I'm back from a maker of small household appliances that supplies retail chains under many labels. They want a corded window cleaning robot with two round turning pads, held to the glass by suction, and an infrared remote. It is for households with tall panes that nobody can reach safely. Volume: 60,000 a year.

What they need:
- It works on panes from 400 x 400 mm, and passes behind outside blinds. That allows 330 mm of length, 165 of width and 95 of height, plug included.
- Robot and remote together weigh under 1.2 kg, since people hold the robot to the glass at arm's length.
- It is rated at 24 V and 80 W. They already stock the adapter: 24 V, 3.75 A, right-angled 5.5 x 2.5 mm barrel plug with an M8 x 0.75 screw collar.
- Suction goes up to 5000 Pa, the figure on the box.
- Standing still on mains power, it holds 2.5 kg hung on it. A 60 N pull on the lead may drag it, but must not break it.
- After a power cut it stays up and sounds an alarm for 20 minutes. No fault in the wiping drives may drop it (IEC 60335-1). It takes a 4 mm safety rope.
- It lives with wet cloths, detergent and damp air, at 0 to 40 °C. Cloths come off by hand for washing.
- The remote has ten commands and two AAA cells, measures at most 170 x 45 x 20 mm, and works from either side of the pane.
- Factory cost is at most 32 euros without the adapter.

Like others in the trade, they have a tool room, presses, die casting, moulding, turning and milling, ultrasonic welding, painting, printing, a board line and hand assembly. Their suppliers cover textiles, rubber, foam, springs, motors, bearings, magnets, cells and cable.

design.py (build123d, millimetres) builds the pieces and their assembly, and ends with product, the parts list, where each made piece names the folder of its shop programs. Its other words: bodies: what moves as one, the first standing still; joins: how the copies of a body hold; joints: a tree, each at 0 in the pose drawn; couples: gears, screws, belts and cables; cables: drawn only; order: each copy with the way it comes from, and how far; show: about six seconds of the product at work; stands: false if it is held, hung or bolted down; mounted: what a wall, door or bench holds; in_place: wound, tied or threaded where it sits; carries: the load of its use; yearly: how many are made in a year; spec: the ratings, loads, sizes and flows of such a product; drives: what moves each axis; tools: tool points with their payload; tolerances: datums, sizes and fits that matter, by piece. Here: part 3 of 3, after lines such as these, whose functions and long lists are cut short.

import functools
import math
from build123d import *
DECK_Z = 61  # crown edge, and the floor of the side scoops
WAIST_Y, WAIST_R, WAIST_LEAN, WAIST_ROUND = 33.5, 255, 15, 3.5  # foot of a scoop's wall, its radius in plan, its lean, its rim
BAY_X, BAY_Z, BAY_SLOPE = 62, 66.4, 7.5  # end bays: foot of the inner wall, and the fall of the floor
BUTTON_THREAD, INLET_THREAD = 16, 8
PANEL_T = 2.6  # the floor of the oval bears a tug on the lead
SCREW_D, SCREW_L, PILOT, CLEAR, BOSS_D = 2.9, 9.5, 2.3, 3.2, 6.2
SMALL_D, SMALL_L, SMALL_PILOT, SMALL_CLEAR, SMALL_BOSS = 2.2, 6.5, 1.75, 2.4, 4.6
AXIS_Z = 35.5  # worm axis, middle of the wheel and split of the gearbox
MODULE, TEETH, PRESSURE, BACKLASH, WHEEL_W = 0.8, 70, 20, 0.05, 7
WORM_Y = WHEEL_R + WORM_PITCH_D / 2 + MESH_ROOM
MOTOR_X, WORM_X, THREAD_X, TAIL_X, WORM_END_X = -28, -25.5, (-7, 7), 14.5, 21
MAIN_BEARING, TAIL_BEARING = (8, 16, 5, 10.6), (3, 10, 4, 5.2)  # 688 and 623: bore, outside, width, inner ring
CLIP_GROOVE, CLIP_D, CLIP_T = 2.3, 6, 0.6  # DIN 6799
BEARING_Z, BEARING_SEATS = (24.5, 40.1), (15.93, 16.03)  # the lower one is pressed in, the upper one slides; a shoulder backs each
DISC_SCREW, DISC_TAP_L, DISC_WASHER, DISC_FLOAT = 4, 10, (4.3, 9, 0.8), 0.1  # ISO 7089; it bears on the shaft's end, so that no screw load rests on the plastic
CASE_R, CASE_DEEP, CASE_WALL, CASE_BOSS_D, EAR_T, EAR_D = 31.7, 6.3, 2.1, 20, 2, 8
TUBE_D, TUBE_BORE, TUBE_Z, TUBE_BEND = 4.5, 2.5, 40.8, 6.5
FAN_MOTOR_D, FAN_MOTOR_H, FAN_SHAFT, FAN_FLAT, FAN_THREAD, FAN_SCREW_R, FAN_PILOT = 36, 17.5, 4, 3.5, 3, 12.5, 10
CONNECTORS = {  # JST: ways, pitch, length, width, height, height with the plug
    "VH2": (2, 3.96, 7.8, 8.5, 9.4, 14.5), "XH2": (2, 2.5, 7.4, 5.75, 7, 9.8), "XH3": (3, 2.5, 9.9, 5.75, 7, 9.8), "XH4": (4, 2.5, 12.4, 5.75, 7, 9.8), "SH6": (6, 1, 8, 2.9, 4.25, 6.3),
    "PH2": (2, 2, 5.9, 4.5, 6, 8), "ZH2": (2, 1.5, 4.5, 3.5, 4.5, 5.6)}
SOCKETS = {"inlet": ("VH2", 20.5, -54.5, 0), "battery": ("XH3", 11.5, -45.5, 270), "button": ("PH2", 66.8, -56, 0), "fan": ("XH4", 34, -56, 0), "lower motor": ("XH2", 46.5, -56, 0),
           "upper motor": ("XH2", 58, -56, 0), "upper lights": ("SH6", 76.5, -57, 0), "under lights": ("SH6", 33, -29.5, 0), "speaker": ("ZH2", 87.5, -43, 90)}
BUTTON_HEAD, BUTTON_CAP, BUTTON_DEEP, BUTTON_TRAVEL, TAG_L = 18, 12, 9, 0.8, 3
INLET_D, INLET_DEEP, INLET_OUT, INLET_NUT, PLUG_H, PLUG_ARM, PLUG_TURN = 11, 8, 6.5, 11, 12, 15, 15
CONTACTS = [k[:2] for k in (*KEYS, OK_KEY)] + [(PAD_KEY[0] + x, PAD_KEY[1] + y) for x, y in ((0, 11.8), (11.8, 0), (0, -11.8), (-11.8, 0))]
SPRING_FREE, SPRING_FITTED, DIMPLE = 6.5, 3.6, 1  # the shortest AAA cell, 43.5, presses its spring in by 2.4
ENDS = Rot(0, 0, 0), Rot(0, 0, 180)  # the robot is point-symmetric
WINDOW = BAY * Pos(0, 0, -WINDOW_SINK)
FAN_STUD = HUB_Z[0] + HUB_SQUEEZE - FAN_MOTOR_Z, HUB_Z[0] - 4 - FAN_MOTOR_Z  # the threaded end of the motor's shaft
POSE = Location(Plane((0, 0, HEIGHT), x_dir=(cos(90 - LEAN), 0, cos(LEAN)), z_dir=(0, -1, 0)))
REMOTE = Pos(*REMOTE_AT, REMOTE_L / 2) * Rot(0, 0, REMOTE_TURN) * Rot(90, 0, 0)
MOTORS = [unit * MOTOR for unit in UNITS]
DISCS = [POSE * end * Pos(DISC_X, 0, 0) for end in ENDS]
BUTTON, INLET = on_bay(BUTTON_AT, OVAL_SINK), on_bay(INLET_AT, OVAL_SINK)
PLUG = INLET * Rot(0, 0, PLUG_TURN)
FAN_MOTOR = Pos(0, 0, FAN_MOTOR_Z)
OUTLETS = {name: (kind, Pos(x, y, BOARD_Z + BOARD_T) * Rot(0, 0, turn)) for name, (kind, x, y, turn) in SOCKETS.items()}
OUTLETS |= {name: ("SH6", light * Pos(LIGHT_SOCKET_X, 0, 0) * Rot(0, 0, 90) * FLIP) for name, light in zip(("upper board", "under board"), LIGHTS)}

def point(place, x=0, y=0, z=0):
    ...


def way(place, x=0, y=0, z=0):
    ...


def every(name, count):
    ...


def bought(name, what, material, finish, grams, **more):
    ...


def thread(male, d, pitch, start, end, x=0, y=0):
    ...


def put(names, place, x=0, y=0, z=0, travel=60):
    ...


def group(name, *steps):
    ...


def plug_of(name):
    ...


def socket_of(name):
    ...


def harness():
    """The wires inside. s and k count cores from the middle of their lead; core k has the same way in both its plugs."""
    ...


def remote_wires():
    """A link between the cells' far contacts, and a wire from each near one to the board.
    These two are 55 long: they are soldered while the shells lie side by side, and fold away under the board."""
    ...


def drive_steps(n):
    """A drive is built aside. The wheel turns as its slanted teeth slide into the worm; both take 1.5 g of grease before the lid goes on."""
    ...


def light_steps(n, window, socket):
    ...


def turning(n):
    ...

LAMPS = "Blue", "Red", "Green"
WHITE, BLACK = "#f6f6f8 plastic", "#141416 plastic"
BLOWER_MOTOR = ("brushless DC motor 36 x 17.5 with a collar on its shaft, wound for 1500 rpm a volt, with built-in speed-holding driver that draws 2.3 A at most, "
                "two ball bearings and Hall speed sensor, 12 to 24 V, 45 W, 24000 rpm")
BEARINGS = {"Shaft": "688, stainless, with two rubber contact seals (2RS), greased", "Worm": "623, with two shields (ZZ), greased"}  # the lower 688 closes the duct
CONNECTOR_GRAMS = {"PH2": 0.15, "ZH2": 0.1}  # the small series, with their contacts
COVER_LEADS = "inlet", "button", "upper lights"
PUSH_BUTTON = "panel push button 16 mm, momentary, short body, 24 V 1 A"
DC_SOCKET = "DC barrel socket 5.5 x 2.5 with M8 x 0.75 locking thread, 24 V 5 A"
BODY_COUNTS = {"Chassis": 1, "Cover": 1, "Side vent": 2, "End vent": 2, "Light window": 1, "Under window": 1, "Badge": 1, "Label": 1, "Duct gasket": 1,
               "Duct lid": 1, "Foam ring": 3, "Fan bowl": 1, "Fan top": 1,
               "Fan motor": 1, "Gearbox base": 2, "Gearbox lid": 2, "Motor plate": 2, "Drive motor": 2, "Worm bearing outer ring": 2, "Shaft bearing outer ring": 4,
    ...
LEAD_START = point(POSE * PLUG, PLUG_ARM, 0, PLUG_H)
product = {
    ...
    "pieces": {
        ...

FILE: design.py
        **bought("Fan motor shaft", BLOWER_MOTOR, "steel", "steel", 3, threads=[thread(True, FAN_THREAD, 0.5, *FAN_STUD)]),
        **{f"{name} bearing {side} ring": {"bought": f"BEARING {kind}"} for name, kind in BEARINGS.items() for side in ("inner", "outer")},
        "E-clip": {"bought": f"DIN6799 {CLIP_GROOVE}"},
        "Fan washer": {"bought": f"ISO7089 M{FAN_THREAD}"}, "Disc washer": {"bought": f"ISO7089 M{DISC_SCREW}"},
        **{f"{name} screw": {"bought": f"TAPPING {SCREW_D}x{SCREW_L}"} for name in ("Cover", "Duct", "Fan", "Gearbox", "Drive")},
        **{f"{name} screw": {"bought": f"TAPPING {SMALL_D}x{SMALL_L}"} for name in ("Board", "Light", "Remote")},
        **{name: {"bought": f"{size}, with a nylon locking patch"} for name, size in
           (("Fan nut", f"ISO4032 M{FAN_THREAD}"), ("Motor screw", "ISO7045 M2.5x4"), ("Fan motor screw", "ISO7045 M3x6"), ("Disc screw", f"ISO7045 M{DISC_SCREW}x8"))},
        **{f"{colour} LED": {"bought": f"LED 3, {colour.lower()}", "material": "epoxy", "finish": shade + " plastic", "grams": 0.1}
           for colour, shade in zip(LAMPS, ("#1e86e0", "#e81420", "#2a9a34"))},
        **{f"{part} {kind}": {"bought": f"JST {kind[:2]} {name}, {kind[2]} ways", "material": "PA6", "finish": "#f2efe2 plastic", "grams": CONNECTOR_GRAMS.get(kind, 0.4)}
           for kind in CONNECTORS for part, name in (("Socket", "board socket"), ("Plug", "crimp plug"))},
        **bought("Pressure sensor", "gauge pressure sensor XGZP6859D, 0 to -10 kPa, I2C, 3.3 V", "PPS-GF40", BLACK, 0.5),
        **bought("Pressure tube", f"silicone tube {TUBE_BORE} x {TUBE_D}, 45 long", "silicone", "#ecece6 rubber", 0.5, tube=TUBE_D),
        **bought("Battery", "lithium polymer battery pack, 4 cells, 14.8 V 0.7 Ah, with protection board, 3 A fuse and thermistor", "lithium polymer", "#2c62b8 plastic", 64),
        **bought("Loudspeaker", "mylar voice speaker, 20 across and 4 high, 32 ohm, 0.25 W", "steel", "zinc steel", 2.4),
        **bought("Button body", PUSH_BUTTON, "aluminium", "black anodised", 4, threads=[thread(True, BUTTON_THREAD, 1, 0, 2 - BUTTON_DEEP)]),
        **bought("Button cap", PUSH_BUTTON, "PC", "#e4e4e6 plastic", 0.6),
        **bought("Button nut", PUSH_BUTTON, "nickel brass", "nickel", 1.7, threads=[thread(False, BUTTON_THREAD, 1, 0, 2.5)]),
        **bought("DC socket", DC_SOCKET, "nickel brass", "nickel", 4.5, threads=[thread(True, INLET_THREAD, 0.75, -PANEL_T, INLET_OUT)]),
        **bought("DC socket nut", DC_SOCKET, "nickel brass", "nickel", 1, threads=[thread(False, INLET_THREAD, 0.75, 0, 2.2)]),
        **bought("DC plug", "right-angled DC plug 5.5 x 2.5 with screw collar, on the lead of a 24 V 3.75 A adapter", "PVC", "#232325 plastic", 4,
                 threads=[thread(False, INLET_THREAD, 0.75, INLET_OUT - 3.8, INLET_OUT)]),
        "Cell": {"bought": "CELL AAA"},
        **bought("Cell spring", f"clip-on battery contact for AAA, with conical spring, free height {SPRING_FREE}, solid height 2", "spring steel", "nickel", 0.4, flexible=True),
        **bought("Cell contact", "clip-on battery contact for AAA, with dimple", "spring steel", "nickel", 0.3, flexible=True),
    },
    # The lower pad grips the pane in this half of the gait, so it stands still and its drive swings the body round it.
    "bodies": {
        "lower disc": turning(2),
        "body": [copy for name, count in BODY_COUNTS.items() for copy in every(name, count)] + [of(name) for name in OUTLETS for of in (socket_of, plug_of)],
        "upper disc": turning(1),
        **{f"{end} worm": [f"{name}-{n}" for name in ("Drive motor shaft", "Worm", "Worm bearing inner ring", "E-clip")] for n, end in ((1, "upper"), (2, "lower"))},
        "impeller": ["Fan motor shaft-1", "Impeller-1", "Impeller shroud-1", "Fan washer-1", "Fan nut-1"],
        "button": ["Button cap-1"],
    },
    "joins": [
        *[[copy, "Cover-1", "glue"] for copy in (*every("Side vent", 2), *every("End vent", 2), "Light window-1", "Badge-1", "Label-1")],
        *[[copy, "Chassis-1", "glue"] for copy in ("Under window-1", "Loudspeaker-1", "Battery pad-1", *every("Felt seal", 2))],  # foam and felt come with an adhesive back
        *[[copy, "Duct lid-1", "glue"] for copy in ("Duct gasket-1", *every("Foam ring", 3))],
        *[[copy, "Battery-1", "glue"] for copy in every("Battery pad", 2)],
        ["Impeller shroud-1", "Impeller-1", "weld"],  # ultrasonic; each blade's edge carries an energy director 0.3 high, and is drawn as welded
        ["Impeller-1", "Fan motor shaft-1", "press"],
        *[[copy, "Keymat-1", "overmould"] for copy in every("Contact pill", len(CONTACTS))],
        *[[f"{a}-{n}", f"{b}-{n}", how] for n in (1, 2)
          for a, b, how in (("Worm", "Drive motor shaft", "press"), ("Worm wheel", "Output shaft", "overmould"), ("Cloth ring", "Disc", "snap"), ("E-clip", "Worm", "snap"))],
        *[[f"Shaft bearing outer ring-{2 * n - 1}", f"Gearbox base-{n}", "press"] for n in (1, 2)],
        *[[f"{colour} LED-{n}", f"Light board-{n}", "solder"] for colour in LAMPS for n in (1, 2)],
        *[[socket_of(name), board, "solder"] for name, board in (dict.fromkeys(SOCKETS, "Main board-1") | {"upper board": "Light board-1", "under board": "Light board-2"}).items()],
        *[[plug_of(name), socket_of(name), "press"] for name in OUTLETS],  # each plug is held by its own lock, and pulls out by hand
        *[[copy, "Remote back-1", "clamp"] for copy in every("Cell spring", 2) + every("Cell contact", 2)],
        ["Pressure tube-1", "Pressure sensor-1", "press"], ["Pressure tube-1", "Duct lid-1", "press"],  # stretched over the nipples by hand
        ["Pressure sensor-1", "Main board-1", "solder"], ["Remote door-1", "Remote back-1", "snap"],
    ],
    "joints": [
        {"name": "lower disc", "type": "hinge", "on": "lower disc", "moves": "body", "at": point(DISCS[1], z=AXIS_Z), "axis": way(POSE, z=1)},
        {"name": "upper disc", "type": "hinge", "on": "body", "moves": "upper disc", "at": point(DISCS[0], z=AXIS_Z), "axis": way(POSE, z=1)},
        *[{"name": f"{end} worm", "type": "hinge", "on": "body", "moves": f"{end} worm", "at": point(motor), "axis": way(motor, z=1)} for end, motor in zip(("upper", "lower"), MOTORS)],
        {"name": "fan", "type": "hinge", "on": "body", "moves": "impeller", "at": point(POSE * FAN_MOTOR), "axis": way(POSE, z=-1)},
        {"name": "button", "type": "slide", "on": "body", "moves": "button", "at": point(POSE * BUTTON), "axis": way(POSE * BUTTON, z=-1), "range": [0, BUTTON_TRAVEL]},
    ],
    "couples": [
        {"follows": "upper worm", "drive": "upper disc", "ratio": TEETH, "between": ["Worm-1", "Worm wheel-1"]},
        {"follows": "lower worm", "drive": "lower disc", "ratio": -TEETH, "between": ["Worm-2", "Worm wheel-2"]},
    ],
    # The fan gives 5000 Pa at 24000 rpm and 55 W with the pads sealed; its peak torque is for running up.
    # The controller holds 3500 Pa (40 N a pad, 32 W), goes up to 5000 Pa when a pad slips, and down to 2800 Pa when the motors' current says that the glass is dry.
    # So each pad grips with about 18 N, and takes 18 N x 62 mm + 0.07 N m for the felt = 1.19 N m to turn. On the battery, 2800 Pa takes 23 W: over 20 minutes.
    # The worms run in synthetic PAO grease with PTFE, NLGI 1, for plastic gears: at a friction of 0.08 they pass 57%.
    # Rated: 0.032 N m x 70 x 0.57. The bridges' limit of 1.5 A sets the peak. An idle motor is shorted by its bridge, which brakes it.
    # Each drive spins half of the time, with 45 N on two teeth (12 MPa at their roots), 1.8 m/s of sliding and a mean loss of 3.5 W.
    "drives": [
        *[{"joint": f"{end} disc", "by": [f"Drive motor-{n}", f"Drive motor shaft-{n}"], "rated": 1.25, "peak": 1.95, "speed": 420, "brake": False}
          for n, end in ((1, "upper"), (2, "lower"))],
        {"joint": "fan", "by": ["Fan motor-1", "Fan motor shaft-1"], "rated": 0.018, "peak": 0.03, "speed": 144000, "brake": False},
    ],
    "tools": [{"on": "Cloth-1", "at": point(DISCS[0]), "payload_kg": 0}],  # it wipes, and carries nothing
    # Rails, all on the main board:
    #   24 V 3.75 A from the adapter: DC plug, DC socket, inlet pair to J1, 5 A fuse; a diode to VM, for fan and logic.
    #   VD, 24 V for the drives and the 16.7 V 0.55 A charger, by a 3 A fuse and a diode of its own: no fault of a drive can reach the battery or the fan.
    #   14.8 V 2 A from the battery (plus, minus, thermistor to J2): switch transistor and diode to VM, which takes over without a gap when the mains fail (fan 1.6 A).
    #   The charger runs only while fan and drives stand. Before each start the controller turns it off and measures the pack; without a full one the fan stays off.
    #   3.3 V 0.3 A from VM by a step-down converter: controller, inertial sensor, pressure sensor, light boards, loudspeaker.
    # Loads and inputs:
    #   upper and lower drive motor, 1 A rated, 1.5 A peak: a DRV8870 bridge each on VD with a shunt that finds the window frame, pairs to J6 and J5.
    #   fan motor, 2.3 A at full speed: VM, ground, PWM and speed signal in four wires to J4.
    #   lamps and infrared receivers: six-way ribbons to J7 and J8. Button: pair to J3. Loudspeaker: pair to J9. Pressure sensor: silicone tube from the duct.
    #   There is no emergency stop, since the robot would drop: the remote's stop key turns both bridges off and leaves the fan running.
    # From the adapter: wiping takes 1.35 A (fan) + 1 A (spinning pad) + 0.3 A (swing, at low duty, and logic); with the fan at full speed 3.6 A, of which slippery glass asks 3.3.
    # A stalled motor is chopped to 1.5 A and then takes 0.6 A; the controller shortens the bridges' duty whenever shunts and fan speed add up to over 3.6 A.
    # The cover's leads lie in its combs, and loop over the main board with the slack to raise the cover by 80 mm.
    # No wire passes a turning joint: the gait swings the body some 40 degrees about a pad, and never round.
    "cables": [
        {"d": 3, "finish": "black rubber", "through": [["body", LEAD_START, way(POSE * PLUG, x=1)], ["lower disc", LEAD_START + Vector(-16, 8, -140), [-0.1, 0, -1]]]},
        *harness(),
        *remote_wires(),
    ],
    "order": [
        {"put": ["Chassis-1"]},
        light_steps(2, "Under window", "under board"), put("@under window", POSE, z=-1),
        put("Loudspeaker-1", POSE, z=1),
        group("main board", {"put": ["Main board-1"]}, put([*map(socket_of, SOCKETS), "Pressure sensor-1"], POSE, z=1)), put("@main board", POSE, z=1),
        put(every("Board screw", 3), POSE, z=1),
        group("duct lid", {"put": ["Duct lid-1"]}, put("Duct gasket-1", POSE, z=-1), put(every("Foam ring", 3), POSE, z=1)), put("@duct lid", POSE, z=1),
        drive_steps(1), put("@drive 1", POSE, z=1), drive_steps(2), put("@drive 2", POSE, z=1), put(every("Drive screw", 6), POSE, z=1), put("Pressure tube-1", POSE, z=1),
        put("Battery pad-1", POSE, z=1), put("Battery-1", POSE, z=1), put("Battery pad-2", POSE, z=1),
        put([plug_of(name) for name in ("lower motor", "upper motor", "under lights", "speaker")], POSE, z=1),
        put("Fan bowl-1", POSE, z=1), put(every("Duct screw", 4), POSE, z=1),
        group("fan", {"put": ["Fan motor-1", "Fan motor shaft-1"]}, put("Fan top-1", POSE, z=-1), put(every("Fan motor screw", 3), POSE, z=-1),
              group("wheel", {"put": ["Impeller-1"]}, put("Impeller shroud-1", POSE, z=-1)), put("@wheel", POSE, z=-1), put("Fan washer-1", POSE, z=-1), put("Fan nut-1", POSE, z=-1)),
        # The fan is run on its own motor and balanced in two planes to ISO 21940 G6.3 (0.05 g mm), by notching the rims of back plate and shroud.
        put("@fan", POSE, z=1), put(every("Fan screw", 4), POSE, z=1), put(plug_of("fan"), POSE, z=1),
        group("cover", {"put": ["Cover-1"]},
              *[{"put": [f"{name}-{n}"], "path": [way(POSE * end, *step), way(POSE * end, z=-70)]} for name, step in (("Side vent", (0, -4, 0)), ("End vent", (-4, 0, 0)))
                for n, end in zip((1, 2), ENDS)],
              light_steps(1, "Light window", "upper board"), put("@light window", POSE * WINDOW, z=1),
              put(["Button body-1", "Button cap-1"], POSE * BUTTON, z=1), put("Button nut-1", POSE * BUTTON, z=-1), put("DC socket-1", POSE * INLET, z=-1),
              put("DC socket nut-1", POSE * INLET, z=1)),
        # The cover waits 80 mm over its seat while its leads are plugged in, and the battery last.
        put([plug_of(name) for name in COVER_LEADS], POSE, z=1), put(plug_of("battery"), POSE, z=1),
        put("@cover", POSE, z=1, travel=80), put(every("Cover screw", 6), POSE, z=-1),
        put(every("Felt seal", 2), POSE, z=-1), put(every("Disc", 2), POSE, z=-1), put(every("Disc washer", 2), POSE, z=-1), put(every("Disc screw", 2), POSE, z=-1),

        # Each cloth is stretched over its ring
        *[step for n in (1, 2) for step in (group(f"pad {n}", {"put": [f"Cloth ring-{n}"]}, {"put": [f"Cloth-{n}"], "in_place": "opened"}), put(f"@pad {n}", POSE, z=-1))],
        put(["Badge-1", "Label-1"], POSE, z=1), put("DC plug-1", POSE * INLET, z=1),  # only the plug's collar turns as it is screwed on
        group("keys", {"put": ["Keymat-1"]}, put(every("Contact pill", len(CONTACTS)), REMOTE, z=-1)),  # the pills lie in the keymat's mould
        group("remote", {"put": ["Remote front-1"]}, put("@keys", REMOTE, z=-1), put("Remote board-1", REMOTE, z=-1),
              group("remote back", {"put": ["Remote back-1"]}, put(every("Cell spring", 2) + every("Cell contact", 2), REMOTE, z=1)), put("@remote back", REMOTE, z=-1),
              put(every("Remote screw", 3), REMOTE, z=-1), put(every("Cell", 2), REMOTE, z=-1), put("Remote door-1", REMOTE, z=-1)),
        put("@remote", REMOTE, z=1),
    ],
    # The body swings against the spin of the wiping pad, whose reaction helps it round.
    "show": [
        {"move": {"button": BUTTON_TRAVEL}, "seconds": 0.3},
        {"move": {"button": 0, "fan": 1440}, "light": True, "seconds": 0.6},
        {"move": {"lower disc": 40, "upper disc": -540, "fan": 5040}, "seconds": 1.5},
        {"move": {"lower disc": -20, "upper disc": 270, "fan": 10080}, "seconds": 2.2},
        {"move": {"lower disc": 0, "upper disc": -360, "fan": 13680}, "seconds": 1.5},
    ],
    # One core forms the shaft's seat and that of the worm's bearing, and is cut to size after the first shots.
    "tolerances": {f"Gearbox {half}": {"datums": [[0, 1 - CASE_R, AXIS_Z], [TAIL_X + 2, WORM_Y, AXIS_Z + side * TAIL_BEARING[1] / 2]], "features": [{"at": [d / 2, 0, z + 2.5], "position": 0.16}]}
                   for half, side, d, z in zip(("base", "lid"), (-1, 1), BEARING_SEATS, BEARING_Z)},
    "carries": [{"on": ["Chassis-1"], "newtons": 25}],  # 2.5 kg hung on it while both pads grip
    "stands": False,
    "mounted": ["Cloth-2"],  # nothing is bolted: suction and friction hold both pads on the pane
    "spec": {"grams": 1020, "volts": 24, "watts": 80,
             "loads": [{"joint": "upper disc", "newton_metres": 1.95},  # stalled at the frame
                       {"on": "Cover-1", "newtons": 57, "way": way(POSE, z=1), "at": point(DISCS[1], z=BAY_Z)},  # pulled off the pane against 5000 Pa under the pad
                       {"on": "DC plug-1", "newtons": 60, "way": [0, 0, -1], "at": point(POSE * PLUG, z=PLUG_H)}],  # dragged over the pane by its lead
             "flows": [{"of": "air", "bar": 0.05, "in": point(place, 20, 10, 8), "out": point(POSE * end, 0, WAIST_Y + 3, DECK_Z + 7.5), "bore": 2} for place, end in zip(DISCS, ENDS)]},
}
